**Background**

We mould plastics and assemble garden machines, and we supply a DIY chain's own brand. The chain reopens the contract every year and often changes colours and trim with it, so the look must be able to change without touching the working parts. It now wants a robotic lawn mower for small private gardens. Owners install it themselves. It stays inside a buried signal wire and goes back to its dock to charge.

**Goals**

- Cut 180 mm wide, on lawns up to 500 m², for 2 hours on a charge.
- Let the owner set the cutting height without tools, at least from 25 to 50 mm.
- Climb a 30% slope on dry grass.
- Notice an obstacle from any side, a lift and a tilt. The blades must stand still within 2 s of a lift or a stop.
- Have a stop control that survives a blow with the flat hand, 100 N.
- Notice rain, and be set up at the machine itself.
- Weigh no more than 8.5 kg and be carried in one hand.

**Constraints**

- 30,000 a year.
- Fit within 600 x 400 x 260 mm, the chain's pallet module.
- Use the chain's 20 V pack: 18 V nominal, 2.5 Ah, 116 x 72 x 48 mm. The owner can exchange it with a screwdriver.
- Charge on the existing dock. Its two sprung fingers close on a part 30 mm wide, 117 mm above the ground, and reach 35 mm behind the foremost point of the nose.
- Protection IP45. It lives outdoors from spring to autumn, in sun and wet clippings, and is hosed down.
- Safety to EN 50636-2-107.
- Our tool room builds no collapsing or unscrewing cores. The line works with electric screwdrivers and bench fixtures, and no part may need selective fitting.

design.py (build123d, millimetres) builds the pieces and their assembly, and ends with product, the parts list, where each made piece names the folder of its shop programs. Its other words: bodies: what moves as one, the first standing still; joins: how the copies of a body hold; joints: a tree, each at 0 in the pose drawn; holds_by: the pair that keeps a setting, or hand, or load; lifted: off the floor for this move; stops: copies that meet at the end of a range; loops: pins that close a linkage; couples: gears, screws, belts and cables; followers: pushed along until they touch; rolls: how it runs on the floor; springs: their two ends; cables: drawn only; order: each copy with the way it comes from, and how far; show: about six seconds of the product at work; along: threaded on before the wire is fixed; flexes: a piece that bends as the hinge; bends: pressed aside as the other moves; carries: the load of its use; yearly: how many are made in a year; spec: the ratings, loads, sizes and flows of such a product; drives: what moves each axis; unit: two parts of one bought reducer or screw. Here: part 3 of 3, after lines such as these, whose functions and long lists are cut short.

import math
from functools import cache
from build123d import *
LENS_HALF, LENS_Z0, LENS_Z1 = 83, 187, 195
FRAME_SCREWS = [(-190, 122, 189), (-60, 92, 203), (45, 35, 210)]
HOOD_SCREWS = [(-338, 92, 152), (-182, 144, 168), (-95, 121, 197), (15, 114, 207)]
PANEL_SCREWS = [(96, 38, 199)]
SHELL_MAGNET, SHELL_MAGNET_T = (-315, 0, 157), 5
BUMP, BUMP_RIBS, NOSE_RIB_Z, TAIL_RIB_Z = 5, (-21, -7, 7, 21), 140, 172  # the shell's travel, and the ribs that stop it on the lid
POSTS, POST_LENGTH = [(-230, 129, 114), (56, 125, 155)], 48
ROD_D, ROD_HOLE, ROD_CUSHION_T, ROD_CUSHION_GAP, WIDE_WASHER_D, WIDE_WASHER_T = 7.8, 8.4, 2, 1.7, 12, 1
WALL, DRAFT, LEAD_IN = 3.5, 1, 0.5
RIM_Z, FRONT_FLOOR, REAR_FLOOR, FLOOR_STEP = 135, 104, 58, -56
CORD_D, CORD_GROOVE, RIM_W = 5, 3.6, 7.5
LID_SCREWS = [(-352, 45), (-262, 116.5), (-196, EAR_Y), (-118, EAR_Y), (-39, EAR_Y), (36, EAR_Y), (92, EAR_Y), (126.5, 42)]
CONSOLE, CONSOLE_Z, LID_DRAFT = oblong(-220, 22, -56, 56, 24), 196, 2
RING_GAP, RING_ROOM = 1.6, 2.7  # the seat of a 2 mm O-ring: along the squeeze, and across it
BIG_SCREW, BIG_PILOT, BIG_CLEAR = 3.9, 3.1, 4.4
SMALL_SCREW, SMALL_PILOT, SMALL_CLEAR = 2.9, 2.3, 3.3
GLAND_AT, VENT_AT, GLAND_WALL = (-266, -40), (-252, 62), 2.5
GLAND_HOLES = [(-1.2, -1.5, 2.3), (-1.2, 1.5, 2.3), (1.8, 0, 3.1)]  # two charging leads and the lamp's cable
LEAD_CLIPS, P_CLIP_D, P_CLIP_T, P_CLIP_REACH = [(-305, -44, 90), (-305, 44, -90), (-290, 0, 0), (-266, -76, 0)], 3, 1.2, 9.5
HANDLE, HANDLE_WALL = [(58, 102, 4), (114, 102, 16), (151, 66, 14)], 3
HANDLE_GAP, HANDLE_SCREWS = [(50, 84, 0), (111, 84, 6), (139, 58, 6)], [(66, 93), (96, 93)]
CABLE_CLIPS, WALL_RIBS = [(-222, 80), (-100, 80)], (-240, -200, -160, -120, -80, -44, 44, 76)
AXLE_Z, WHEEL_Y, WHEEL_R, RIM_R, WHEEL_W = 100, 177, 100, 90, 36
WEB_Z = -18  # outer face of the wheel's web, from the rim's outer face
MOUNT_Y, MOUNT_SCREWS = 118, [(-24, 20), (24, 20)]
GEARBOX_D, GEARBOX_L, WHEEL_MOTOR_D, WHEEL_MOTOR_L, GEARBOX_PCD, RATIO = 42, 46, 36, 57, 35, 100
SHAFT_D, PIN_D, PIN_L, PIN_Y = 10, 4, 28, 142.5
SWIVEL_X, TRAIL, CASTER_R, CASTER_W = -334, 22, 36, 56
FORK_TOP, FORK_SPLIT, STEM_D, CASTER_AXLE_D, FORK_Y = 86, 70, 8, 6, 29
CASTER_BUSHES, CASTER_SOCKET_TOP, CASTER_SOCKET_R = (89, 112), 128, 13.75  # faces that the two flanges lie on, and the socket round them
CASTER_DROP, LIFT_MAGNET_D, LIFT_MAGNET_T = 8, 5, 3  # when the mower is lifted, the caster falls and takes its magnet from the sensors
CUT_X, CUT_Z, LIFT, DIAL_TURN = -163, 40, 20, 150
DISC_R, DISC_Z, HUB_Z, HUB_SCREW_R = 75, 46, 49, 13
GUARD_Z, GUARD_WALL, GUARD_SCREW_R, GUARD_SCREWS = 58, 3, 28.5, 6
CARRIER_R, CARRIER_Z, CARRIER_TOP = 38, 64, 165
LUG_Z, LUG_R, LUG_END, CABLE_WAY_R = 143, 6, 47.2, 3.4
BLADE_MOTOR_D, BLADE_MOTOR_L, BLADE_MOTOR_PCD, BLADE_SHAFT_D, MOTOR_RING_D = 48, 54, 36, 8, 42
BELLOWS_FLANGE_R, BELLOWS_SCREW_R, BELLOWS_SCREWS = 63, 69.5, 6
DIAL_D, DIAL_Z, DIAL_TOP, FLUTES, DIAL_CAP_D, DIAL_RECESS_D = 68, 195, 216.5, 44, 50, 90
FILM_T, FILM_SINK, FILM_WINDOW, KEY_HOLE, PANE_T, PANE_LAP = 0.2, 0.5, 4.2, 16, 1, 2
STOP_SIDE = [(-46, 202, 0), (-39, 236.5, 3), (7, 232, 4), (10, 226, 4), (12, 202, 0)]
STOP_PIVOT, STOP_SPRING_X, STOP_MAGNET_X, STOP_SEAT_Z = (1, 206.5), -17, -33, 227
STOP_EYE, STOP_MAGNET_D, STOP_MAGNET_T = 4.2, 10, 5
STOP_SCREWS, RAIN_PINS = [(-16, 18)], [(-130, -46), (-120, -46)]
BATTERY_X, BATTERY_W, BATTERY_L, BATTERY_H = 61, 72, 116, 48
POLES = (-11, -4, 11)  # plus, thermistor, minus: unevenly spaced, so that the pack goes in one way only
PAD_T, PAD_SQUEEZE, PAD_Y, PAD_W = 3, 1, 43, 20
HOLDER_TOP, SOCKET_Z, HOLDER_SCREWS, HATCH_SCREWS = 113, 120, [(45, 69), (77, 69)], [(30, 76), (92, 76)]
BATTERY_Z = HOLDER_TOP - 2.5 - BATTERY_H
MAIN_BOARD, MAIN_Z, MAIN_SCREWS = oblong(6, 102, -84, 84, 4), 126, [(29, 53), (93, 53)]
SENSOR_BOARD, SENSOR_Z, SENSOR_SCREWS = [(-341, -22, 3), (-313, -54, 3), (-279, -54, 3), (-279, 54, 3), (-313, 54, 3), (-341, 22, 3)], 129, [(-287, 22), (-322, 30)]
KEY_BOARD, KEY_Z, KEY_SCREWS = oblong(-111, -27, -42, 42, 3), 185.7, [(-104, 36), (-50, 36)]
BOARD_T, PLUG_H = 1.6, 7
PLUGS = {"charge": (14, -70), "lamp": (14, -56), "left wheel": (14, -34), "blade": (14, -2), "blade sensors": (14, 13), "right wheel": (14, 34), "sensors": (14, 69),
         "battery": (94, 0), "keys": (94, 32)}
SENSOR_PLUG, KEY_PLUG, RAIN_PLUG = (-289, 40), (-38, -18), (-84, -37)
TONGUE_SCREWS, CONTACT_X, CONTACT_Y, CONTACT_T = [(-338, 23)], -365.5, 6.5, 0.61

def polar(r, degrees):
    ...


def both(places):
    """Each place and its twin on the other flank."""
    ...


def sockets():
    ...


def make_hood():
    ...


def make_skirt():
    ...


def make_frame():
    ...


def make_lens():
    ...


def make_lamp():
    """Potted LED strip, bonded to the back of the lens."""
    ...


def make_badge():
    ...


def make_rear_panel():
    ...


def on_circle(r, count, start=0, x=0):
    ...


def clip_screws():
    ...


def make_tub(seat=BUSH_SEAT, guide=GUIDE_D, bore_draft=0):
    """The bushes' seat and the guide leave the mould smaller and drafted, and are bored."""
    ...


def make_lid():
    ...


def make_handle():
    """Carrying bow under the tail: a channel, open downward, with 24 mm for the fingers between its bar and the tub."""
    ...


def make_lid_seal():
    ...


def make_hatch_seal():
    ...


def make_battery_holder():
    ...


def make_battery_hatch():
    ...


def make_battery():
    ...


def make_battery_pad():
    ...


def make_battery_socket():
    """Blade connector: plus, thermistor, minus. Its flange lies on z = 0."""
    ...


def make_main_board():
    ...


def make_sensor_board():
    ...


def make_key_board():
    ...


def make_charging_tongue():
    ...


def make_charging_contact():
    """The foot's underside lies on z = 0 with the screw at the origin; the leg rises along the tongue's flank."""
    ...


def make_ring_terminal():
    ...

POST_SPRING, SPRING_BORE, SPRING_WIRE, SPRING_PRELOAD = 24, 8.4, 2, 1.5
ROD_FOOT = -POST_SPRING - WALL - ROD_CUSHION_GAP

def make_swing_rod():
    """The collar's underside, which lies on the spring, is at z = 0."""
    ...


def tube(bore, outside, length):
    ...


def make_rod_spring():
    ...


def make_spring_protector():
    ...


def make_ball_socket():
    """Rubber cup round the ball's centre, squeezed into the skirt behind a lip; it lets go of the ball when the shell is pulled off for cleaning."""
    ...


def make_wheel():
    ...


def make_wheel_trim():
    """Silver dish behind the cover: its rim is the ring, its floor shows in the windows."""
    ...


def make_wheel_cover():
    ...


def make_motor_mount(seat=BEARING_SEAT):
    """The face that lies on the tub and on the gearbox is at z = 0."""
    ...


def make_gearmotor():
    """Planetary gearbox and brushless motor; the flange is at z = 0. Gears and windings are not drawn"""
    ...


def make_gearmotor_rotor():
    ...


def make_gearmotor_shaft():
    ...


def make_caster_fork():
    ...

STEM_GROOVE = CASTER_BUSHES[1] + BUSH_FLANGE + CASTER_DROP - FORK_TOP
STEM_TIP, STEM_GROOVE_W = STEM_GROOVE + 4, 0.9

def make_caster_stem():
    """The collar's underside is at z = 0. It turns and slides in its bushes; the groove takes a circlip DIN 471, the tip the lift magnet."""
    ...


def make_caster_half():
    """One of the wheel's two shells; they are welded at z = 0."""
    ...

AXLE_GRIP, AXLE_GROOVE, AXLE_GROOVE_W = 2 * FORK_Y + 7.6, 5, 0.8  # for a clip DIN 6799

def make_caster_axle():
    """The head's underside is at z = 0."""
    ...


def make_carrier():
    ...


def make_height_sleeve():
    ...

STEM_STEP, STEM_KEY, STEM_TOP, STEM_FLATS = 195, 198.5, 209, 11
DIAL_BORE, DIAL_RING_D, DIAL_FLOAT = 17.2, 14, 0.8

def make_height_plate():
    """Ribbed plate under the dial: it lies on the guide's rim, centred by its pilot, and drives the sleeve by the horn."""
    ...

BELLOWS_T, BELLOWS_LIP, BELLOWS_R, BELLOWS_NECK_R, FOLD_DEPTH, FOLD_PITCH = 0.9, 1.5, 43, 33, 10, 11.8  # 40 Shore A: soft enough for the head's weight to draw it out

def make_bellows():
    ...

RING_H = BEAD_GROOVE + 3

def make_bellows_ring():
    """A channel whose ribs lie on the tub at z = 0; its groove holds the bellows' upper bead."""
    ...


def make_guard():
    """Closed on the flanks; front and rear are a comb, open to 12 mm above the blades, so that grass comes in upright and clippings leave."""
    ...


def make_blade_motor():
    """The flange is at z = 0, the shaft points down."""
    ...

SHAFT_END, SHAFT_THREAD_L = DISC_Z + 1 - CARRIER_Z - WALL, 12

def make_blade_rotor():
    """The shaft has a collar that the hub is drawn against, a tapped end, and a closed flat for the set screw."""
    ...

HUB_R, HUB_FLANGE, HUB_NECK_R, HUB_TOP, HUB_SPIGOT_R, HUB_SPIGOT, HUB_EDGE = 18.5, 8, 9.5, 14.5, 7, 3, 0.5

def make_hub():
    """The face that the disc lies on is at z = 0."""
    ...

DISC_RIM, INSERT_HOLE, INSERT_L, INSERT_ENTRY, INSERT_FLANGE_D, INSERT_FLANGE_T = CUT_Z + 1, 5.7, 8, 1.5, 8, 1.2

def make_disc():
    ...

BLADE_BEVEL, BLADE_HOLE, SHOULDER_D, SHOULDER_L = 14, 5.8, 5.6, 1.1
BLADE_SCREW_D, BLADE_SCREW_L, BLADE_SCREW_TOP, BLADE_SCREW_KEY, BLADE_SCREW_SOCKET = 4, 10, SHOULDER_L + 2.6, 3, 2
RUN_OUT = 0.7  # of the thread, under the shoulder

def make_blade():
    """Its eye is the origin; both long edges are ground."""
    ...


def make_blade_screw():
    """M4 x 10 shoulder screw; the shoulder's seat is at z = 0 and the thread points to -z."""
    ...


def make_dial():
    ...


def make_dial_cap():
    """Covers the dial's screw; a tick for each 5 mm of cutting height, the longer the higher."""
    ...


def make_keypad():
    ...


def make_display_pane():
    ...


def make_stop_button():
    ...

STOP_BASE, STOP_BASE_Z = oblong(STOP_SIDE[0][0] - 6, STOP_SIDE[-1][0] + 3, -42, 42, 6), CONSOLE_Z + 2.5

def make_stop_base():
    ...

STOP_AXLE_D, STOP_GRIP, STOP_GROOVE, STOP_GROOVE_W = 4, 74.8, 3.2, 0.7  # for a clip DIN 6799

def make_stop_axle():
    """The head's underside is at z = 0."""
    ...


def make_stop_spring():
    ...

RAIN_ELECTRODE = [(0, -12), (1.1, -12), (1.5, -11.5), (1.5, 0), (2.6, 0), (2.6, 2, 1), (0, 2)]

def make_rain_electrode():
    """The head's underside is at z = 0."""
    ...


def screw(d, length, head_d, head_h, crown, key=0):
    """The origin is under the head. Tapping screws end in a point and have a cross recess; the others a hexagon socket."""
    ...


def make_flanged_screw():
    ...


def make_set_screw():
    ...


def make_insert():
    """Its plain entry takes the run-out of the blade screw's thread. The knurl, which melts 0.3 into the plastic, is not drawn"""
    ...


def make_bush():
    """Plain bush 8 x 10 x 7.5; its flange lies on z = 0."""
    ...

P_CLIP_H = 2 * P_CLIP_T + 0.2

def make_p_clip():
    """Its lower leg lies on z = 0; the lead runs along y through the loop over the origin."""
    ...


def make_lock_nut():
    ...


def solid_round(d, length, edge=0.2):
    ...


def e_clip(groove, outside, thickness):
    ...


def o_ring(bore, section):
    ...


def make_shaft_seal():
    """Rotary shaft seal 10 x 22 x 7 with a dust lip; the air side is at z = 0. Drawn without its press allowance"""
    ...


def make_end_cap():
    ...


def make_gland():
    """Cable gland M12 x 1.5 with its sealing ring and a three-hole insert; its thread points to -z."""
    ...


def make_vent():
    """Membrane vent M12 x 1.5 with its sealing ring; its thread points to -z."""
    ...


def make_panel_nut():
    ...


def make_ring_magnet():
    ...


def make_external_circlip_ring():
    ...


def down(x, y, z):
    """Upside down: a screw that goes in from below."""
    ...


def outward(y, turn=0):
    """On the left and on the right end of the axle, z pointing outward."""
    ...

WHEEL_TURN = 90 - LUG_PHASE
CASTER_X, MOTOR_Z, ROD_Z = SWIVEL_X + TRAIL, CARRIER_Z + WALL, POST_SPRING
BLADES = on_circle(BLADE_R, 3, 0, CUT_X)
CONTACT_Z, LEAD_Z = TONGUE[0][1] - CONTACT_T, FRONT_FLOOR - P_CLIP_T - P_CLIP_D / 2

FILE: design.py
if __name__ == "__main__":
    big, small = screw(BIG_SCREW, 13, 7.4, 3.2, 1.5), screw(SMALL_SCREW, 9.5, 5.5, 2.4, 1.1)
    short, m4x10, button_10 = screw(SMALL_SCREW, 8, 5.5, 2.4, 1.1), screw(4, 10, 7, 4, 0.4, 3), screw(4, 10, 7.6, 2.2, 1.8, 2.5)
    long, washer = screw(BIG_SCREW, 16, 7.4, 3.2, 1.5), tube(4.3, WIDE_WASHER_D, WIDE_WASHER_T)
    wheel, trim, cover, mount = make_wheel(), make_wheel_trim(), make_wheel_cover(), make_motor_mount()
    gearmotor, rotor, shaft = make_gearmotor(), make_gearmotor_rotor(), make_gearmotor_shaft()
    rod, spring, protector, socket = make_swing_rod(), make_rod_spring(), make_spring_protector(), make_ball_socket()
    half, blade, blade_screw, contact = make_caster_half(), make_blade(), make_blade_screw(), make_charging_contact()
    assembly = Compound(children=[
        Location((0, 0, 0)) * make_tub(),  # Tub-1
        Location((0, 0, 0)) * make_lid(),  # Lid-1
        Location((0, 0, RIM_Z - CORD_GROOVE + CORD_D / 2)) * make_lid_seal(),  # Lid seal-1
        *[Location((x, y, RIM_Z + WALL)) * big for x, y in both(LID_SCREWS)],  # Lid screw
        Location((*GLAND_AT, FRONT_FLOOR + GLAND_WALL)) * make_gland(),  # Cable gland-1
        down(*GLAND_AT, FRONT_FLOOR) * make_panel_nut(),  # Gland nut-1
        down(*VENT_AT, FRONT_FLOOR) * make_vent(),  # Vent-1
        Location((*VENT_AT, FRONT_FLOOR + GLAND_WALL)) * make_panel_nut(),  # Vent nut-1
        *[down(x, y, FRONT_FLOOR) * Rot(0, 0, -way) * make_p_clip() for x, y, way in LEAD_CLIPS],  # Lead clip
        *[down(x, y, FRONT_FLOOR - P_CLIP_H) * big for x, y in clip_screws()],  # Clip screw
        Location((0, 0, 0)) * make_handle(),  # Handle-1
        *[down(x, y, REAR_FLOOR - HANDLE_WALL) * big for x, y in both(HANDLE_SCREWS)],  # Handle screw
        Location((0, 0, 0)) * make_skirt(),  # Skirt-1
        Location((0, 0, 0)) * make_hood(),  # Hood-1
        Location((0, 0, 0)) * make_frame(),  # Frame-1
        Location((0, 0, 0)) * make_lens(),  # Lens-1
        Location((0, 0, 0)) * make_lamp(),  # Lamp-1
        Location((0, 0, 0)) * make_badge(),  # Badge plate-1
        Location((0, 0, 0)) * make_rear_panel(),  # Rear panel-1
        *[down(*p) * small for p in both(FRAME_SCREWS)],  # Frame screw
        *[down(*p) * small for p in both(HOOD_SCREWS)],  # Hood screw
        *[down(*p) * small for p in both(PANEL_SCREWS)],  # Panel screw
        down(*SHELL_MAGNET) * make_ring_magnet(),  # Shell magnet-1
        down(*SHELL_MAGNET) * Pos(0, 0, SHELL_MAGNET_T) * big,  # Magnet screw-1
        *[Location(p) * socket for p in sockets()],  # Ball socket
        *[Location(p) * spring for p in both(POSTS)],  # Rod spring
        *[Location(p) * protector for p in both(POSTS)],  # Spring protector
        *[Location((x, y, z + ROD_Z)) * rod for x, y, z in both(POSTS)],  # Swing rod
        *[down(x, y, z + ROD_Z + ROD_FOOT + ROD_CUSHION_T) * tube(ROD_D, WIDE_WASHER_D, ROD_CUSHION_T) for x, y, z in both(POSTS)],  # Rod cushion
        *[down(x, y, z + ROD_Z + ROD_FOOT) * washer for x, y, z in both(POSTS)],  # Rod washer
        *[down(x, y, z + ROD_Z + ROD_FOOT - WIDE_WASHER_T) * big for x, y, z in both(POSTS)],  # Rod screw
        *[at * gearmotor for at in outward(MOUNT_Y)],  # Gearmotor
        *[at * rotor for at in outward(MOUNT_Y)],  # Gearmotor rotor
        *[at * shaft for at in outward(MOUNT_Y, WHEEL_TURN)],  # Gearmotor shaft
        *[at * mount for at in outward(MOUNT_Y)],  # Motor mount
        *[at * o_ring(GEARBOX_D, 2) for at in outward(MOUNT_Y - RING_ROOM / 2)],  # Mount seal
        *[at * tube(14.4, 22, 6) for at in outward(MOUNT_Y + 2.5)],  # Wheel bearing outer
        *[at * tube(SHAFT_D, 13.8, 6) for at in outward(MOUNT_Y + 2.5)],  # Wheel bearing inner
        *[at * down(0, 0, 0) * make_shaft_seal() for at in outward(MOUNT_Y + 17)],  # Shaft seal
        *[at * Location(p) * m4x10 for at in outward(MOUNT_Y + 3.5) for p in on_circle(GEARBOX_PCD / 2, 4, 45)],  # Gearbox screw
        *[at * Location(p) * big for at in outward(MOUNT_Y + 3.5) for p in both(MOUNT_SCREWS)],  # Mount screw
        *[at * Location((-PIN_L / 2, 0, 0), (0, 90, 0)) * solid_round(PIN_D, PIN_L, 0.4) for at in outward(PIN_Y, WHEEL_TURN)],  # Cross pin
        *[at * wheel for at in outward(WHEEL_Y, WHEEL_TURN)],  # Wheel
        *[at * tube(8.4, 16, 1.6) for at in outward(WHEEL_Y + WEB_Z)],  # Wheel washer
        *[at * make_lock_nut() for at in outward(WHEEL_Y + WEB_Z + 1.6)],  # Wheel nut
        *[at * trim for at in outward(WHEEL_Y, WHEEL_TURN)],  # Wheel trim
        *[at * cover for at in outward(WHEEL_Y, WHEEL_TURN)],  # Wheel cover
        *[Location((SWIVEL_X, 0, z), (turn, 0, 0)) * make_bush() for z, turn in zip(CASTER_BUSHES, (180, 0))],  # Swivel bush
        Location((SWIVEL_X, 0, FORK_TOP)) * make_caster_stem(),  # Caster stem-1
        Location((SWIVEL_X, 0, FORK_TOP + STEM_GROOVE)) * make_external_circlip_ring(),  # Stem circlip-1
        Location((SWIVEL_X, 0, FORK_TOP + STEM_TIP - LIFT_MAGNET_T)) * solid_round(LIFT_MAGNET_D, LIFT_MAGNET_T),  # Lift magnet-1
        Location((SWIVEL_X, 0, CASTER_SOCKET_TOP - 4)) * make_end_cap(),  # Socket cap-1
        Location((SWIVEL_X, 0, 0)) * make_caster_fork(),  # Caster fork-1
        *[Location((CASTER_X, 0, CASTER_R), (a, 0, 0)) * half for a in (90, -90)],  # Caster wheel half
        Location((CASTER_X, -AXLE_GRIP / 2, CASTER_R), (90, 0, 0)) * make_caster_axle(),  # Caster axle-1
        Location((CASTER_X, AXLE_GRIP / 2 + 0.05, CASTER_R), (-90, 0, 0)) * e_clip(5, 11, 0.7),  # Axle clip-1
        Location((CUT_X, 0, 0)) * make_height_sleeve(),  # Height sleeve-1
        Location((CUT_X, 0, 0)) * make_height_plate(),  # Height plate-1
        Location((CUT_X, 0, STEM_STEP + 1)) * o_ring(DIAL_RING_D, 2),  # Dial seal-1
        Location((CUT_X, 0, 0)) * make_dial(),  # Dial-1
        Location((CUT_X, 0, STEM_TOP + 2.5)) * big,  # Dial screw-1
        Location((CUT_X, 0, DIAL_TOP - 1.2)) * make_dial_cap(),  # Dial cap-1
        Location((CUT_X, 0, 0)) * make_carrier(),  # Carrier-1
        Location((CUT_X, 0, MOTOR_Z - RING_GAP / 2)) * o_ring(MOTOR_RING_D, 2),  # Motor seal-1
        Location((CUT_X, 0, MOTOR_Z)) * make_blade_motor(),  # Blade motor-1
        Location((CUT_X, 0, MOTOR_Z)) * make_blade_rotor(),  # Blade rotor-1
        *[down(x, y, CARRIER_Z) * button_10 for x, y in on_circle(BLADE_MOTOR_PCD / 2, 4, 45, CUT_X)],  # Blade motor screw
        Location((CUT_X, 0, 0)) * make_bellows(),  # Bellows-1
        Location((CUT_X, 0, FRONT_FLOOR)) * make_bellows_ring(),  # Bellows ring-1
        *[down(x, y, FRONT_FLOOR - RING_H) * long for x, y in on_circle(BELLOWS_SCREW_R, BELLOWS_SCREWS, 30, CUT_X)],  # Ring screw
        Location((CUT_X, 0, 0)) * make_guard(),  # Guard-1
        *[down(x, y, GUARD_Z) * long for x, y in on_circle(GUARD_SCREW_R, GUARD_SCREWS, 30, CUT_X)],  # Guard screw
        Location((CUT_X, 0, HUB_Z)) * make_hub(),  # Hub-1
        Location((CUT_X - 13.2, 0, HUB_Z + HUB_FLANGE / 2), (0, -90, 0)) * make_set_screw(),  # Hub set screw-1
        down(CUT_X, 0, HUB_Z - HUB_SPIGOT) * washer,  # Hub washer-1
        down(CUT_X, 0, HUB_Z - HUB_SPIGOT - WIDE_WASHER_T) * make_flanged_screw(),  # Hub screw-1
        Location((CUT_X, 0, 0)) * make_disc(),  # Disc-1
        *[down(x, y, DISC_Z) * button_10 for x, y in on_circle(HUB_SCREW_R, 3, 0, CUT_X)],  # Disc screw
        *[down(x, y, DISC_RIM) * make_insert() for x, y in BLADES],  # Blade insert
        *[Location((x, y, DISC_RIM - SHOULDER_L), (0, 0, 120 * k)) * blade for k, (x, y) in enumerate(BLADES)],  # Blade
        *[down(x, y, DISC_RIM) * blade_screw for x, y in BLADES],  # Blade screw
        Location((0, 0, 0)) * make_battery_holder(),  # Battery holder-1
        *[Location((x, y, REAR_FLOOR + WALL + 13.5)) * big for x, y in both(HOLDER_SCREWS)],  # Holder screw
        Location((BATTERY_X, 0, SOCKET_Z)) * make_battery_socket(),  # Battery socket-1
        *[Location((BATTERY_X, y, SOCKET_Z + 2)) * small for y in (-22, 22)],  # Socket screw
        Location((BATTERY_X, 0, BATTERY_Z)) * make_battery(),  # Battery-1
        *[Location((BATTERY_X, y, BATTERY_Z - PAD_T)) * make_battery_pad() for y in (-PAD_Y, PAD_Y)],  # Battery pad
        Location((0, 0, 0)) * make_battery_hatch(),  # Battery hatch-1
        Location((0, 0, REAR_FLOOR - CORD_GROOVE + CORD_D / 2)) * make_hatch_seal(),  # Hatch seal-1
        *[down(x, y, REAR_FLOOR - WALL) * big for x, y in both(HATCH_SCREWS)],  # Hatch screw
        Location((0, 0, MAIN_Z)) * make_main_board(),  # Main board-1
        *[Location((x, y, MAIN_Z + BOARD_T)) * small for x, y in both(MAIN_SCREWS)],  # Main board screw
        Location((0, 0, SENSOR_Z)) * make_sensor_board(),  # Sensor board-1
        *[Location((x, y, SENSOR_Z + BOARD_T)) * small for x, y in both(SENSOR_SCREWS)],  # Sensor board screw
        Location((0, 0, KEY_Z)) * make_key_board(),  # Key board-1
        *[down(x, y, KEY_Z) * short for x, y in both(KEY_SCREWS)],  # Key board screw
        Location((0, 0, CONSOLE_Z - FILM_SINK)) * make_keypad(),  # Keypad-1
        Location((0, 0, CONSOLE_Z)) * make_display_pane(),  # Display pane-1
        *[Location((x, y, CONSOLE_Z)) * make_rain_electrode() for x, y in RAIN_PINS],  # Rain electrode
        Location((0, 0, 0)) * make_stop_base(),  # Stop base-1
        *[Location((x, y, STOP_BASE_Z)) * small for x, y in both(STOP_SCREWS)],  # Stop base screw
        Location((0, 0, 0)) * make_stop_button(),  # Stop button-1
        Location((STOP_SPRING_X, 0, STOP_BASE_Z)) * make_stop_spring(),  # Stop spring-1
        Location((STOP_MAGNET_X, 0, STOP_SIDE[0][1])) * solid_round(STOP_MAGNET_D, STOP_MAGNET_T),  # Stop magnet-1
        Location((STOP_PIVOT[0], -STOP_GRIP / 2, STOP_PIVOT[1]), (90, 0, 0)) * make_stop_axle(),  # Stop axle-1
        Location((STOP_PIVOT[0], STOP_GRIP / 2 + 0.05, STOP_PIVOT[1]), (-90, 0, 0)) * e_clip(STOP_GROOVE, 7, 0.6),  # Stop clip-1
        Location((0, 0, 0)) * make_charging_tongue(),  # Charging tongue-1
        *[down(x, y, FRONT_FLOOR - WALL) * big for x, y in both(TONGUE_SCREWS)],  # Tongue screw
        *[Location((CONTACT_X, s * CONTACT_Y, CONTACT_Z), (0, 0, 90 - 90 * s)) * contact for s in (-1, 1)],  # Charging contact
        *[down(CONTACT_X, s * CONTACT_Y, CONTACT_Z) * Rot(0, 0, -90 * s) * make_ring_terminal() for s in (-1, 1)],  # Ring terminal
        *[down(CONTACT_X, s * CONTACT_Y, CONTACT_Z - 0.7) * small for s in (-1, 1)],  # Contact screw
    ])


def copies(name, *numbers):
    """Copies 1 to n, or m to n."""
    first, last = numbers if len(numbers) > 1 else (1, *numbers)
    return [f"{name}-{k}" for k in range(first, last + 1)]


def made(name, material, finish, **more):
    return {name: {"folder": name.lower().replace(" ", "_"), "material": material, "finish": finish, **more}}


def bought(what, *names, **more):
    return {name: {"bought": what, **more} for name in names}


def tapped(places, z0, z1, d=4, pitch=0.7, male=False):
    return [{"male": male, "d": d, "pitch": pitch, "from": [x, y, z0], "to": [x, y, z1]} for x, y in places]


def put(names, way=None, travel=40, **more):
    return {"put": [names] if isinstance(names, str) else names, **({"from": way, "travel": travel} if way else {}), **more}


def group(name, *steps):
    return {"group": name, "steps": list(steps)}


def cable(d, finish, *points):
    """Through (point, direction) on the chassis, or (point, direction, body)."""
    return {"d": d, "finish": finish, "through": [[(*on, "chassis")[0], list(at), list(way)] for at, way, *on in points]}


UP, DOWN, BACK, AHEAD, LEFT, RIGHT = [0, 0, 1], [0, 0, -1], [1, 0, 0], [-1, 0, 0], [0, -1, 0], [0, 1, 0]
SIDES = [(1, "left", LEFT, RIGHT), (2, "right", RIGHT, LEFT)]
BLACK, CHARCOAL, SILVER = "#1c1c1e plastic", "#333436 plastic", "#a9abad plastic"
GEARMOTOR = "brushless planetary gearbox motor 42 mm, 18 V 20 W, 100:1, 40 rpm, 3 N m, sealed output shaft, Hall sensors"
BLADE_MOTOR = "brushless motor 48 x 54, 18 V 50 W, 3000 rpm, two sealed 608 bearings, Hall sensors"
ROD_SWING = math.degrees(math.asin(BUMP / (POST_LENGTH + WALL / 2)))
STOP_TRAVEL = math.degrees((STOP_SIDE[0][1] - STOP_BASE_Z) / (STOP_PIVOT[0] - STOP_SIDE[0][0]))
WHEEL_PARTS = ["Wheel", "Gearmotor shaft", "Wheel bearing inner", "Cross pin", "Wheel washer", "Wheel nut", "Wheel trim", "Wheel cover"]
STOP_HINGE = [STOP_PIVOT[0], 0, STOP_PIVOT[1]]
SET_SCREW_THREAD = {"male": False, "d": 4, "pitch": 0.7, "from": [-HUB_R, 0, HUB_FLANGE / 2], "to": [-BLADE_SHAFT_D / 2, 0, HUB_FLANGE / 2]}
CLIP_Z, ARC = FRONT_FLOOR + WALL + 6, 16


def plug(name, aside=0):
    """The last two points of a cable that comes down into a plug of the main board."""
    (x, y), z = PLUGS[name], MAIN_Z + BOARD_T + PLUG_H
    return ((x - ARC, y + aside, z + ARC), BACK), ((x, y + aside, z), DOWN)


def clipped(side, aside=0, over=0):
    """Along one flank of the tub, through its clips and over the gearbox."""
    y = side * CABLE_CLIPS[0][1] + aside
    return [*(((x, y, CLIP_Z + over), BACK) for x, _ in CABLE_CLIPS), ((-45, y, 136 + over), (1, 0, 0.6))]


def wheel_cable(side, name):
    (x, y), r = PLUGS[name], WHEEL_MOTOR_D / 2
    return cable(5, "black rubber", ((-r / 2, side * 22, AXLE_Z + polar(r, 60)[1]), (-0.5, 0, 0.87)), ((x - 2 * ARC, side * 28, 135), (0, side * 0.3, 1)), *plug(name))


def through_gland(hole, aside, over=0):
    """Up through a hole of the gland, and back along the tub's left flank."""
    (x, y), (dx, dy, _) = GLAND_AT, GLAND_HOLES[hole]
    return [((x + dx, y + dy, FRONT_FLOOR - 6), UP), ((x + dx, y + dy, FRONT_FLOOR + 25), UP), ((x + 4 + over, y - 12 + aside, 139), (0.3, -1, 0)),
            ((x + 16 + over, y - 34 + aside, 122), (1, -0.7, -0.8)), *clipped(-1, aside, over)]


def charge_lead(side, finish):
    hole = int(side > 0)
    start = [((CONTACT_X, side * (CONTACT_Y + 12), CONTACT_Z - 1.5), (0, side, 0)), ((-352, side * 38, 98), BACK), ((*LEAD_CLIPS[hole][:2], LEAD_Z), BACK)]
    across = [((*LEAD_CLIPS[2][:2], LEAD_Z), LEFT)] if side > 0 else []
    return cable(2.2, finish, *start, *across, ((GLAND_AT[0] - 11, GLAND_AT[1] + GLAND_HOLES[hole][1], 88), BACK), *through_gland(hole, side * 1.3), *plug("charge", side * 2))


def lamp_cable():
    """From the strip's left end, in a slack bow round the tub's rim, to the gland."""
    x, y, _ = LEAD_CLIPS[3]
    return cable(3, "black rubber", ((-287, -78, LENS_Z0 + 1), DOWN, "shell"), ((-290, -104, 158), (0, -1, -1)), ((-284, -118, 125), DOWN), ((x, y - 12, LEAD_Z), RIGHT), ((x, y, LEAD_Z), RIGHT),
                 ((x + GLAND_HOLES[2][0], GLAND_AT[1] - 11, 87), RIGHT), *through_gland(2, 0, 3), *plug("lamp"))


def blade_lead(d, finish, aside, over, name, pin=0):
    """From the blade motor's rear, stacked in the carrier's lug, and in a slack bow to the main board."""
    z = LUG_Z + over
    return cable(d, finish, ((CUT_X + 8 - over, 0, MOTOR_Z + BLADE_MOTOR_L), UP, "cutting head"), ((CUT_X + 30, 0, z), BACK, "cutting head"), ((CUT_X + LUG_END + 2, 0, z), BACK, "cutting head"),
                 ((-62, 34 + aside, 146 + over), BACK), *plug(name, pin))


def battery_lead(pole, finish):
    (x, _), z, y, pin = PLUGS["battery"], SOCKET_Z + 1, POLES[pole], 3.96 * (pole - 1)
    return cable(2.2, finish, ((BATTERY_X + 7, y, z), BACK), ((x + 5, pin, z), BACK), ((x + 14, pin, z + 10), UP), ((x + 14, pin, z + 18), UP), ((x + 7, pin, z + 25.5), AHEAD),
                 ((x, pin, z + 18), DOWN), ((x, pin, MAIN_Z + BOARD_T + PLUG_H), DOWN))


def rain_lead(pin, aside):
    (x, y), z = RAIN_PLUG, KEY_Z - PLUG_H
    return cable(1.2, "white rubber", ((*pin, CONSOLE_Z + RAIN_ELECTRODE[0][1]), DOWN), ((pin[0] + 12, pin[1] + aside, z - 7), BACK), ((x - 8, y + aside, z - 8), BACK), ((x, y + aside, z), UP))


product = {
    "name": "Robotic lawn mower, 20 V, 180 mm cut",
    "yearly": 30000,
    "pieces": {
        **made("Tub", "PP-GF30", BLACK), **made("Lid", "PC-ABS", "#262628 plastic"), **made("Handle", "PA6-GF30", BLACK),
        **made("Skirt", "PP", CHARCOAL), **made("Hood", "ASA", "#a4a6a8 paint"), **made("Frame", "ASA", CHARCOAL), **made("Lens", "PC", "clear"),
        **made("Badge plate", "ASA", "#2a2620 plastic"), **made("Rear panel", "ASA", BLACK),
        **made("Ball socket", "rubber EPDM", "black rubber"), **made("Rod spring", "stainless steel 304", "stainless steel"),
        **made("Spring protector", "rubber EPDM", "black rubber"), **made("Swing rod", "acetal (POM)", BLACK),
        **made("Motor mount", "PA6-GF30", BLACK), **made("Wheel", "PP", "#262628 plastic"), **made("Wheel trim", "ASA", SILVER), **made("Wheel cover", "ASA", "#2a2a2c plastic"),
        **made("Caster stem", "stainless steel 304", "stainless steel"), **made("Caster fork", "PA6-GF30", BLACK),
        **made("Caster wheel half", "PP", "#262628 plastic"), **made("Caster axle", "stainless steel 304", "stainless steel"), **made("Stop axle", "stainless steel 304", "stainless steel"),
        **made("Height sleeve", "acetal (POM)", "white plastic"), **made("Height plate", "acetal (POM)", "white plastic"),
        **made("Dial", "ASA", BLACK), **made("Dial cap", "ASA", "#3a342a plastic"), **made("Carrier", "PA6-GF30", BLACK),
        **made("Bellows", "rubber EPDM", "black rubber"), **made("Bellows ring", "PA6-GF30", BLACK), **made("Guard", "PP", BLACK),
        **made("Hub", "aluminium 6061-T6", "aluminium", threads=[*tapped(on_circle(HUB_SCREW_R, 3), 0, HUB_FLANGE), SET_SCREW_THREAD]), **made("Disc", "PA6-GF30", BLACK),
        **made("Blade", "stainless steel 420", "stainless steel"), **made("Blade screw", "bolt steel 23MnB4", "zinc steel", threads=tapped([(0, 0)], -RUN_OUT, -BLADE_SCREW_L, male=True)),
        **made("Battery holder", "PP-GF30", BLACK), **made("Battery hatch", "PP-GF30", BLACK),
        **made("Main board", "FR4", "green"), **made("Sensor board", "FR4", "green"), **made("Key board", "FR4", "green"),
        **made("Keypad", "PET", "#38383a plastic", flexible=True), **made("Display pane", "PC", "clear"), **made("Rain electrode", "stainless steel 304", "stainless steel"),
        **made("Stop base", "ASA", BLACK), **made("Stop button", "ASA", "#d8140f plastic"), **made("Stop spring", "stainless steel 304", "stainless steel"),
        **made("Charging tongue", "PA6-GF30", CHARCOAL), **made("Charging contact", "brass C260", "nickel"),
        **bought(GEARMOTOR, "Gearmotor", material="steel", finish="zinc steel", grams=470, threads=tapped(on_circle(GEARBOX_PCD / 2, 4, 45), 0, -8)),
        **bought(GEARMOTOR, "Gearmotor rotor", material="steel", finish="steel", grams=60),
        **bought(GEARMOTOR, "Gearmotor shaft", material="steel", finish="steel", grams=70, threads=tapped([(0, 0)], WHEEL_Y + WEB_Z - MOUNT_Y - 0.5, WHEEL_Y + WEB_Z - MOUNT_Y + 12.5, 8, 1.25, True)),
        **bought(BLADE_MOTOR, "Blade motor", material="aluminium", finish="aluminium", grams=320, threads=tapped(on_circle(BLADE_MOTOR_PCD / 2, 4, 45), 0, 8)),
        **bought(BLADE_MOTOR, "Blade rotor", material="steel", finish="steel", grams=110, threads=tapped([(0, 0)], SHAFT_END, SHAFT_END + SHAFT_THREAD_L)),
        **bought("lithium-ion battery pack 20 V 2.5 Ah, five 18650 cells, with protection board and thermistor", "Battery", material="ABS", finish=CHARCOAL, grams=410),
        **bought("self-adhesive EPDM foam pad 60 x 20 x 3", "Battery pad", material="foam", finish="black rubber", grams=0.5),
        **bought("battery blade connector, 3 poles, 20 A", "Battery socket", material="PA6", finish=BLACK, grams=9),
        **bought("silicone foam sealing cord 5 mm, joined to a ring", "Lid seal", material="foam", finish="white rubber", grams=13),
        **bought("silicone foam sealing cord 5 mm, joined to a short ring", "Hatch seal", material="foam", finish="white rubber", grams=4),
        **bought("rotary shaft seal 10 x 22 x 7, type AS, nbr", "Shaft seal", material="rubber", finish="black rubber", grams=4.6),
        **bought("bore end cap 22 x 4, nbr", "Socket cap", material="rubber", finish="black rubber", grams=2),
        **bought("GLAND M12", "Cable gland", finish=BLACK),
        **bought("screw-in membrane vent M12 x 1.5, IP67", "Vent", material="PA6", finish=BLACK, grams=2, threads=tapped([(0, 0)], 0, -8, 12, 1.5, male=True)),
        **bought("panel locknut M12 x 1.5, nylon", "Gland nut", "Vent nut", material="PA6", finish=BLACK, grams=0.8, threads=tapped([(0, 0)], 0, 5, 12, 1.5)),
        **bought("ring magnet 20 x 5 x 5, magnetised along, neodymium", "Shell magnet", material="steel", finish="chrome", grams=11),
        **bought("ring terminal M3, bare, for 0.75 mm2", "Ring terminal", material="copper", finish="tin", grams=0.5),
        **bought("shaft circlip DIN 471 8 x 0.8, groove 7.6 x 0.9", "Stem circlip", material="spring steel", finish="blackened steel", grams=0.2, flexible=True),
        **bought("BEARING 6900", "Wheel bearing outer", "Wheel bearing inner"),
        **bought("flanged plain bush 8 x 10 x 7.5, flange 15, plastic", "Swivel bush", material="filled pa6 with solid lubricant", finish="dark grey plastic", grams=0.45),
        **bought("nylon P-clip 3 mm, 10 wide, M4, black", "Lead clip", material="pa6", finish="black plastic", grams=0.5, flexible=True),
        **bought("large or penny washer ISO7093 M4, 12 x 1, stainless steel", "Rod washer", "Hub washer", material="stainless steel", finish="stainless steel", grams=0.8),
        **bought("EPDM washer 8 x 12 x 2", "Rod cushion", material="rubber", finish="black rubber", grams=0.15),
        **bought("white LED strip 5 V 0.75 W, 6 wide, potted, IP67, with lead and sealed plug", "Lamp", material="TPU", finish="#c4c7b4 plastic", grams=3),
        **bought("ORING 42x2", "Mount seal", "Motor seal"), **bought("ORING 14x2", "Dial seal"),
        **bought("MAGNET 10x5", "Stop magnet"), **bought("MAGNET 5x3", "Lift magnet"),  # all magnets north pole down; turned over or missing, they stop the drives
        **bought("TAPPING 3.9x13", "Lid screw", "Mount screw", "Dial screw", "Holder screw", "Hatch screw", "Tongue screw", "Magnet screw", "Rod screw", "Clip screw", "Handle screw",
                 finish="stainless steel"),
        **bought("TAPPING 3.9x16", "Guard screw", "Ring screw", finish="stainless steel"),
        **bought("TAPPING 2.9x9.5", "Frame screw", "Hood screw", "Panel screw", "Main board screw", "Sensor board screw", "Stop base screw", "Contact screw",
                 "Socket screw", finish="stainless steel"),
        **bought("TAPPING 2.9x8", "Key board screw"),
        # the M4 screws, the blade screws among them, go in with thread-locking compound
        **bought("ISO4762 M4x10", "Gearbox screw", finish="stainless steel"), **bought("ISO7380 M4x10", "Blade motor screw", "Disc screw", finish="stainless steel"),
        **bought("flanged button head screw ISO 7380-2 M4 x 10", "Hub screw", material="stainless steel", finish="stainless steel", grams=1.6, threads=tapped([(0, 0)], 0, -10, male=True)),
        **bought("ISO4026 M4x10", "Hub set screw", finish="stainless steel"),

        **bought("flanged, knurled heat-set insert M4 x 8, for a 5.7 hole, counterbored entry", "Blade insert", material="brass", finish="brass", grams=1.4,
                 threads=tapped([(0, 0)], -INSERT_ENTRY, -INSERT_L - INSERT_FLANGE_T)),
        **bought("ISO2338 4x28", "Cross pin", finish="stainless steel"), **bought("ISO7089 M8", "Wheel washer"), **bought("ISO7040 M8", "Wheel nut"),
        **bought("DIN6799 5", "Axle clip", finish="stainless steel"), **bought("DIN6799 3.2", "Stop clip", finish="stainless steel"),
    },
    "bodies": {
        "chassis": ["Tub-1"],
        **{f"{side} wheel": [f"{name}-{k}" for name in WHEEL_PARTS] for k, side, _, _ in SIDES},
        **{f"{side} rotor": [f"Gearmotor rotor-{k}"] for k, side, _, _ in SIDES},
        "caster": ["Caster fork-1", "Caster stem-1", "Stem circlip-1", "Caster axle-1", "Axle clip-1", "Lift magnet-1"],
        "caster wheel": copies("Caster wheel half", 2),
        "dial": ["Dial-1", "Dial screw-1", "Dial cap-1", "Height plate-1", "Height sleeve-1"],
        "cutting head": ["Carrier-1", "Motor seal-1", "Blade motor-1", "Guard-1", *copies("Blade motor screw", 4), *copies("Guard screw", GUARD_SCREWS)],
        "disc": ["Disc-1", "Blade rotor-1", "Hub-1", "Hub set screw-1", "Hub washer-1", "Hub screw-1", *copies("Disc screw", 3), *copies("Blade insert", 3), *copies("Blade screw", 3)],
        **{f"blade {k}": [f"Blade-{k}"] for k in (1, 2, 3)},
        "stop button": ["Stop button-1", "Stop magnet-1", "Stop axle-1", "Stop clip-1"],
        **{f"rod {k}": [f"{name}-{k}" for name in ("Swing rod", "Rod cushion", "Rod washer", "Rod screw")] for k in (1, 2, 3, 4)},
        "shell": ["Skirt-1", "Hood-1", "Frame-1", "Lens-1", "Lamp-1", "Badge plate-1", "Rear panel-1", "Shell magnet-1", "Magnet screw-1", *copies("Ball socket", 4), *copies("Frame screw", 6), *copies("Hood screw", 8), *copies("Panel screw", 2)],
    },
    "joins": [
        ["Socket cap-1", "Tub-1", "press"], ["Lift magnet-1", "Caster stem-1", "glue"], ["Lamp-1", "Lens-1", "glue"],
        ["Lens-1", "Frame-1", "glue"], ["Badge plate-1", "Frame-1", "glue"], ["Dial cap-1", "Dial-1", "press"],
        ["Keypad-1", "Lid-1", "glue"], ["Display pane-1", "Lid-1", "glue"], ["Stop magnet-1", "Stop button-1", "glue"],
        ["Caster stem-1", "Caster fork-1", "press"], ["Caster wheel half-1", "Caster wheel half-2", "weld"],
        *([f"Blade insert-{k}", "Disc-1", "press"] for k in (1, 2, 3)),  # set hot, so that the plastic flows into the knurl
        *([f"Ball socket-{k}", "Skirt-1", "press"] for k in (1, 2, 3, 4)),
        *(join for k in (1, 2) for join in (
            [f"Wheel bearing outer-{k}", f"Motor mount-{k}", "press"], [f"Wheel bearing inner-{k}", f"Gearmotor shaft-{k}", "press"], [f"Shaft seal-{k}", f"Motor mount-{k}", "press"],
            [f"Wheel trim-{k}", f"Wheel-{k}", "snap"], [f"Wheel cover-{k}", f"Wheel trim-{k}", "weld"], [f"Swivel bush-{k}", "Tub-1", "press"], [f"Battery pad-{k}", "Battery-1", "glue"],
            [f"Rain electrode-{k}", "Lid-1", "glue"])),
    ],
    "joints": [
        *({"name": f"{side} {what}", "type": "hinge", "on": "chassis", "moves": f"{side} {what}", "at": [0, way[1] * y, AXLE_Z], "axis": LEFT}
          for _, side, way, _ in SIDES for what, y in (("wheel", MOUNT_Y), ("rotor", MOUNT_Y - GEARBOX_L))),
        # the mower's weight holds the caster up; lifted, it falls onto its circlip
        {"name": "caster swivel", "type": "turn-slide", "on": "chassis", "moves": "caster", "at": [SWIVEL_X, 0, FRONT_FLOOR], "axis": UP, "range": [-CASTER_DROP, 0], "holds_by": "load", "lifted": True},
        {"name": "caster wheel", "type": "hinge", "on": "caster", "moves": "caster wheel", "at": [CASTER_X, 0, CASTER_R], "axis": LEFT},
        {"name": "height dial", "type": "hinge", "on": "chassis", "moves": "dial", "at": [CUT_X, 0, STEM_STEP], "axis": DOWN, "range": [-DIAL_TURN, DIAL_TURN], "holds_by": ["Dial seal-1", "Height plate-1"]},
        # over a bump the head can also ride up off its helix, as far as the plate
        {"name": "cutting height", "type": "slide", "on": "chassis", "moves": "cutting head", "at": [CUT_X, 0, 120], "axis": UP, "range": [-LIFT, LIFT]},
        {"name": "blade disc", "type": "hinge", "on": "cutting head", "moves": "disc", "at": [CUT_X, 0, MOTOR_Z], "axis": DOWN},
        *({"name": f"blade {k}", "type": "hinge", "on": "disc", "moves": f"blade {k}", "at": [x, y, CUT_Z], "axis": UP} for k, (x, y) in enumerate(BLADES, 1)),
        {"name": "stop", "type": "hinge", "on": "chassis", "moves": "stop button", "at": STOP_HINGE, "axis": LEFT, "range": [0, STOP_TRAVEL]},
        *({"name": "bump" if k == 1 else f"rod {k}", "type": "hinge", "on": "chassis", "moves": f"rod {k}", "at": [x, y, z - WALL / 2], "axis": RIGHT, "range": [-ROD_SWING, ROD_SWING], "flexes": f"Rod spring-{k}"}
          for k, (x, y, z) in enumerate(both(POSTS), 1)),
        {"name": "shell", "type": "hinge", "on": "rod 1", "moves": "shell", "at": sockets()[0], "axis": RIGHT, "range": [-ROD_SWING, ROD_SWING]},
    ],
    "loops": [{"between": ["shell", f"rod {k}"], "type": "ball", "at": at, "axis": RIGHT} for k, at in enumerate(sockets(), 1) if k > 1],
    "stops": [
        *({"joint": "height dial", "at": s * DIAL_TURN, "between": ["Height sleeve-1", "Carrier-1"]} for s in (-1, 1)),
        *({"joint": "bump", "at": s * ROD_SWING, "between": ["Skirt-1", "Lid-1"]} for s in (-1, 1)),
        *({"joint": "stop", "at": at, "between": ["Stop button-1", "Stop base-1"]} for at in (0, STOP_TRAVEL)),
        {"joint": "caster swivel.slide", "at": 0, "between": ["Caster stem-1", "Swivel bush-1"]},
        {"joint": "caster swivel.slide", "at": -CASTER_DROP, "between": ["Stem circlip-1", "Swivel bush-2"]},
    ],
    "couples": [{"follows": f"{side} rotor", "drive": f"{side} wheel", "ratio": RATIO, "between": [f"Gearmotor rotor-{k}", f"Gearmotor shaft-{k}"], "unit": True} for k, side, _, _ in SIDES],
    "followers": [{"joint": "cutting height", "between": ["Carrier-1", "Height sleeve-1"], "toward": -1}],
    "bends": [pair for k in (1, 2, 3, 4) for pair in ([f"Spring protector-{k}", f"Swing rod-{k}"], [f"Rod cushion-{k}", "Tub-1"])],
    "springs": [
        {"copy": "Stop spring-1", "from": ["chassis", [STOP_SPRING_X, 0, STOP_BASE_Z]], "to": ["stop button", [STOP_SPRING_X, 0, STOP_SEAT_Z]]},
        {"copy": "Bellows-1", "from": ["chassis", [CUT_X, 0, FRONT_FLOOR]], "to": ["cutting head", [CUT_X, 0, CARRIER_Z - BELLOWS_LIP]]},
        *({"copy": f"Rod spring-{k}", "from": ["chassis", [x, y, z]], "to": [f"rod {k}", [x, y, z + POST_SPRING]]} for k, (x, y, z) in enumerate(both(POSTS), 1)),
    ],
    "drives": [
        *({"joint": f"{side} wheel", "by": [f"Gearmotor-{k}", f"Gearmotor rotor-{k}"], "rated": 3, "peak": 6, "speed": 240} for k, side, _, _ in SIDES),
        {"joint": "blade disc", "by": ["Blade motor-1", "Blade rotor-1"], "rated": 0.16, "peak": 0.33, "speed": 18000},
    ],
    "rolls": {"along": AHEAD, "wheels": [["left wheel", "Wheel-1"], ["right wheel", "Wheel-2"], ["caster wheel", *copies("Caster wheel half", 2)]]},
    # Rails: battery 18 V (21 V full), fuse 10 A, through the main switch to the three bridges. The switch is a MOSFET that the power key closes and the processor holds;
    # it opens at that key or when the pack runs low, and then nothing draws current. Charger 21 V 1.5 A, fuse 3 A, through a switch and a diode.
    # 5 V 1 A from a step-down converter, fed by the pack or by the dock, so that docking wakes a flat mower: gate drivers, the motors' Hall sensors, lamp and buzzer.
    # 3.3 V 0.5 A from a regulator, to the processor, radio, tilt sensor, sensor board and key board.
    # Wheel motors: a DRV8313 each, limited to 2.5 A by its shunt and comparator; one eight-core cable of 0.25 mm2 each, with the Hall sensors.
    # Blade motor: six MOSFETs, limited to 7 A by a shunt and comparator; three leads of 0.75 mm2, and a five-core cable for its Hall sensors.
    # Sensor board, eight-core cable: wire coils, two Hall sensors for the shell's bump, and two for the caster's drop; one of these cuts and brakes the blade without the processor.
    # Key board, seven-core cable: keys, rain electrodes (a lead each), and two Hall sensors for the stop button; one of these shuts off all three bridges and brakes the blade.
    # Battery thermistor: the middle battery lead. Lamp: a two-core cable, with a sealed plug under the shell.
    # The sensor cable's plug on the main board is a PH, so that it can't be swapped with a wheel motor's XH.
    # Each cable ends in a keyed JST plug at its board, and the rain leads in push-on contacts; the plugs are not drawn
    "cables": [
        battery_lead(0, "red rubber"), battery_lead(1, "white rubber"), battery_lead(2, "black rubber"),
        wheel_cable(-1, "left wheel"), wheel_cable(1, "right wheel"),
        blade_lead(4, "grey rubber", 3, -1, "blade sensors"),
        *(blade_lead(2.2, f"{colour} rubber", 0, 2.6 * (k + 1), "blade", 3.96 * (1 - k)) for k, colour in enumerate(("yellow", "green", "blue"))),
        cable(4.5, "grey rubber", ((SENSOR_PLUG[0] + 8, SENSOR_PLUG[1], SENSOR_Z + BOARD_T + 3), BACK), *clipped(1), *plug("sensors")),
        cable(4, "grey rubber", ((*KEY_PLUG, KEY_Z - PLUG_H), DOWN), ((KEY_PLUG[0] + ARC, KEY_PLUG[1], KEY_Z - PLUG_H - ARC), BACK), ((55, -45, 166), BACK), ((85, -15, 166), RIGHT),
              ((PLUGS["keys"][0], PLUGS["keys"][1] - 20, 160), (0, 1, -0.2)), plug("keys")[1]),
        charge_lead(-1, "red rubber"), charge_lead(1, "black rubber"), lamp_cable(),
        rain_lead(RAIN_PINS[0], -1.3), rain_lead(RAIN_PINS[1], 1.3),
    ],
    "order": [
        put("Tub-1"), put("Cable gland-1", UP), put("Gland nut-1", DOWN), put("Vent-1", DOWN), put("Vent nut-1", UP),
        put("Swivel bush-1", DOWN), put("Swivel bush-2", UP),
        group("tongue", put("Charging tongue-1"), put(copies("Charging contact", 2), DOWN), put(copies("Ring terminal", 2), DOWN), put(copies("Contact screw", 2), DOWN)),
        put("@tongue", DOWN, 60), put(copies("Tongue screw", 2), DOWN), put(copies("Lead clip", len(LEAD_CLIPS)), DOWN), put(copies("Clip screw", len(LEAD_CLIPS)), DOWN),
        *(step for k, side, out, inward in SIDES for step in (
            group(f"{side} mount", put(f"Motor mount-{k}"), put([f"Wheel bearing outer-{k}", f"Wheel bearing inner-{k}"], inward), put(f"Shaft seal-{k}", out)),
            group(f"{side} drive", put([f"Gearmotor-{k}", f"Gearmotor rotor-{k}", f"Gearmotor shaft-{k}"]), put(f"Mount seal-{k}", out, 70), put(f"@{side} mount", out, 70),
                  put(copies("Gearbox screw", 4 * k - 3, 4 * k), out), put(f"Cross pin-{k}", [(3 - 2 * k) * polar(1, WHEEL_TURN)[0], 0, polar(1, WHEEL_TURN)[1]])),
            put(f"@{side} drive", out, 130), put(copies("Mount screw", 4 * k - 3, 4 * k), out))),
        put("Height sleeve-1", UP, 100),
        group("head", put("Carrier-1"), put("Motor seal-1", UP, 120), put(["Blade motor-1", "Blade rotor-1"], UP, 120), put(copies("Blade motor screw", 4), DOWN), put("Hub-1", DOWN),
              put("Hub washer-1", DOWN), put("Hub screw-1", DOWN), put("Hub set screw-1", AHEAD)),
        put("@head", UP, 160), put("Height plate-1", UP),
        group("caster wheel", put("Caster wheel half-1"), put("Caster wheel half-2", RIGHT)),
        group("caster", put("Caster fork-1"), put("Caster stem-1", UP), put("Lift magnet-1", UP), put("@caster wheel", DOWN, 80), put("Caster axle-1", LEFT, 70), put("Axle clip-1", AHEAD, 20)),
        put("@caster", DOWN, 60), put("Stem circlip-1", UP), put("Socket cap-1", UP),
        put("Battery holder-1", UP, 90), put(copies("Holder screw", 4), UP, 80), put("Battery socket-1", UP), put(copies("Socket screw", 2), UP),
        put("Main board-1", UP), put(copies("Main board screw", 4), UP), put("Sensor board-1", UP), put(copies("Sensor board screw", 4), UP),
        group("button", put("Stop button-1"), put("Stop magnet-1", DOWN)),
        group("lid", put("Lid-1"), put(copies("Rain electrode", 2), UP), put("Key board-1", DOWN, 70), put(copies("Key board screw", 4), DOWN, 70), put("Display pane-1", UP), put("Keypad-1", UP),
              put("Stop base-1", UP), put(copies("Stop base screw", 2), UP), put("Stop spring-1", UP), put("@button", UP, 50), put("Stop axle-1", LEFT, 85), put("Stop clip-1", AHEAD, 12)),
        put("Lid seal-1", UP), put("@lid", UP, 90), put(copies("Lid screw", 2 * len(LID_SCREWS)), UP, 70), put("Dial seal-1", UP), put("Dial-1", UP), put("Dial screw-1", UP), put("Dial cap-1", UP),
        put("Bellows-1", DOWN, 70), put("Bellows ring-1", DOWN, 70), put(copies("Ring screw", BELLOWS_SCREWS), DOWN, 70), put("Guard-1", DOWN), put(copies("Guard screw", GUARD_SCREWS), DOWN),
        group("disc", put("Disc-1"), put(copies("Blade insert", 3), UP), put(copies("Blade", 3), DOWN), put(copies("Blade screw", 3), DOWN)),
        put("@disc", DOWN), put(copies("Disc screw", 3), DOWN),
        put(copies("Rod spring", 4), UP), put(copies("Spring protector", 4), UP), put(copies("Swing rod", 4), UP, 60),
        put(copies("Rod cushion", 4), DOWN), put(copies("Rod washer", 4), DOWN), put(copies("Rod screw", 4), DOWN),
        put("Handle-1", DOWN), put(copies("Handle screw", 4), DOWN),
        group("frame", put("Frame-1"), put("Lens-1", AHEAD), put("Lamp-1", path=[[4, 0, 0], [0, 0, -30]]), put("Badge plate-1", UP)),
        group("hood", put("Hood-1"), put("@frame", DOWN, 130), put(copies("Frame screw", 6), DOWN)),
        group("shell", put("Skirt-1"), put("Shell magnet-1", DOWN), put("Magnet screw-1", DOWN), put(copies("Ball socket", 4), DOWN), put("@hood", UP, 130), put(copies("Hood screw", 8), DOWN), put("Rear panel-1", UP), put(copies("Panel screw", 2), DOWN)),
        *(step for k, side, out, inward in SIDES for step in (
            put(f"Wheel-{k}", out, 50), put(f"Wheel washer-{k}", out), put(f"Wheel nut-{k}", out),
            group(f"{side} cover", put(f"Wheel trim-{k}"), put(f"Wheel cover-{k}", out)), put(f"@{side} cover", out))),
        put("@shell", path=[[0, 0, 12], [-10, 0, 0], [0, 0, 210]]),  # off its balls, forward to clear the wheels, then up
        group("battery", put("Battery-1"), put(copies("Battery pad", 2), DOWN)), put("@battery", DOWN, 70),
        group("hatch", put("Battery hatch-1"), put("Hatch seal-1", UP)), put("@hatch", DOWN), put(copies("Hatch screw", 4), DOWN),
    ],
    "show": [
        {"move": {"height dial": -120}, "seconds": 1.2},
        {"light": True, "seconds": 0.2},
        {"move": {"roll": 450, "blade disc": 2160}, "seconds": 2.2, "steady": True},
        {"move": {"bump": ROD_SWING, "blade disc": 2520}, "seconds": 0.3},
        {"move": {"bump": 0, "roll": 150, "caster swivel.turn": 180, "blade disc": 3960}, "seconds": 1.5},
        {"move": {"stop": STOP_TRAVEL, "blade disc": 4140}, "seconds": 0.4},
        {"move": {"stop": 0, "height dial": 100}, "seconds": 1},
    ],
    "carries": [{"on": ["Handle-1"], "newtons": 150, "way": BACK}],  # the mower hangs from its handle, with a jerk
    "spec": {"size": [545, 358, 236], "grams": 7400, "volts": 20, "watts": 22, "ip": 45, "run_hours": 2},
}
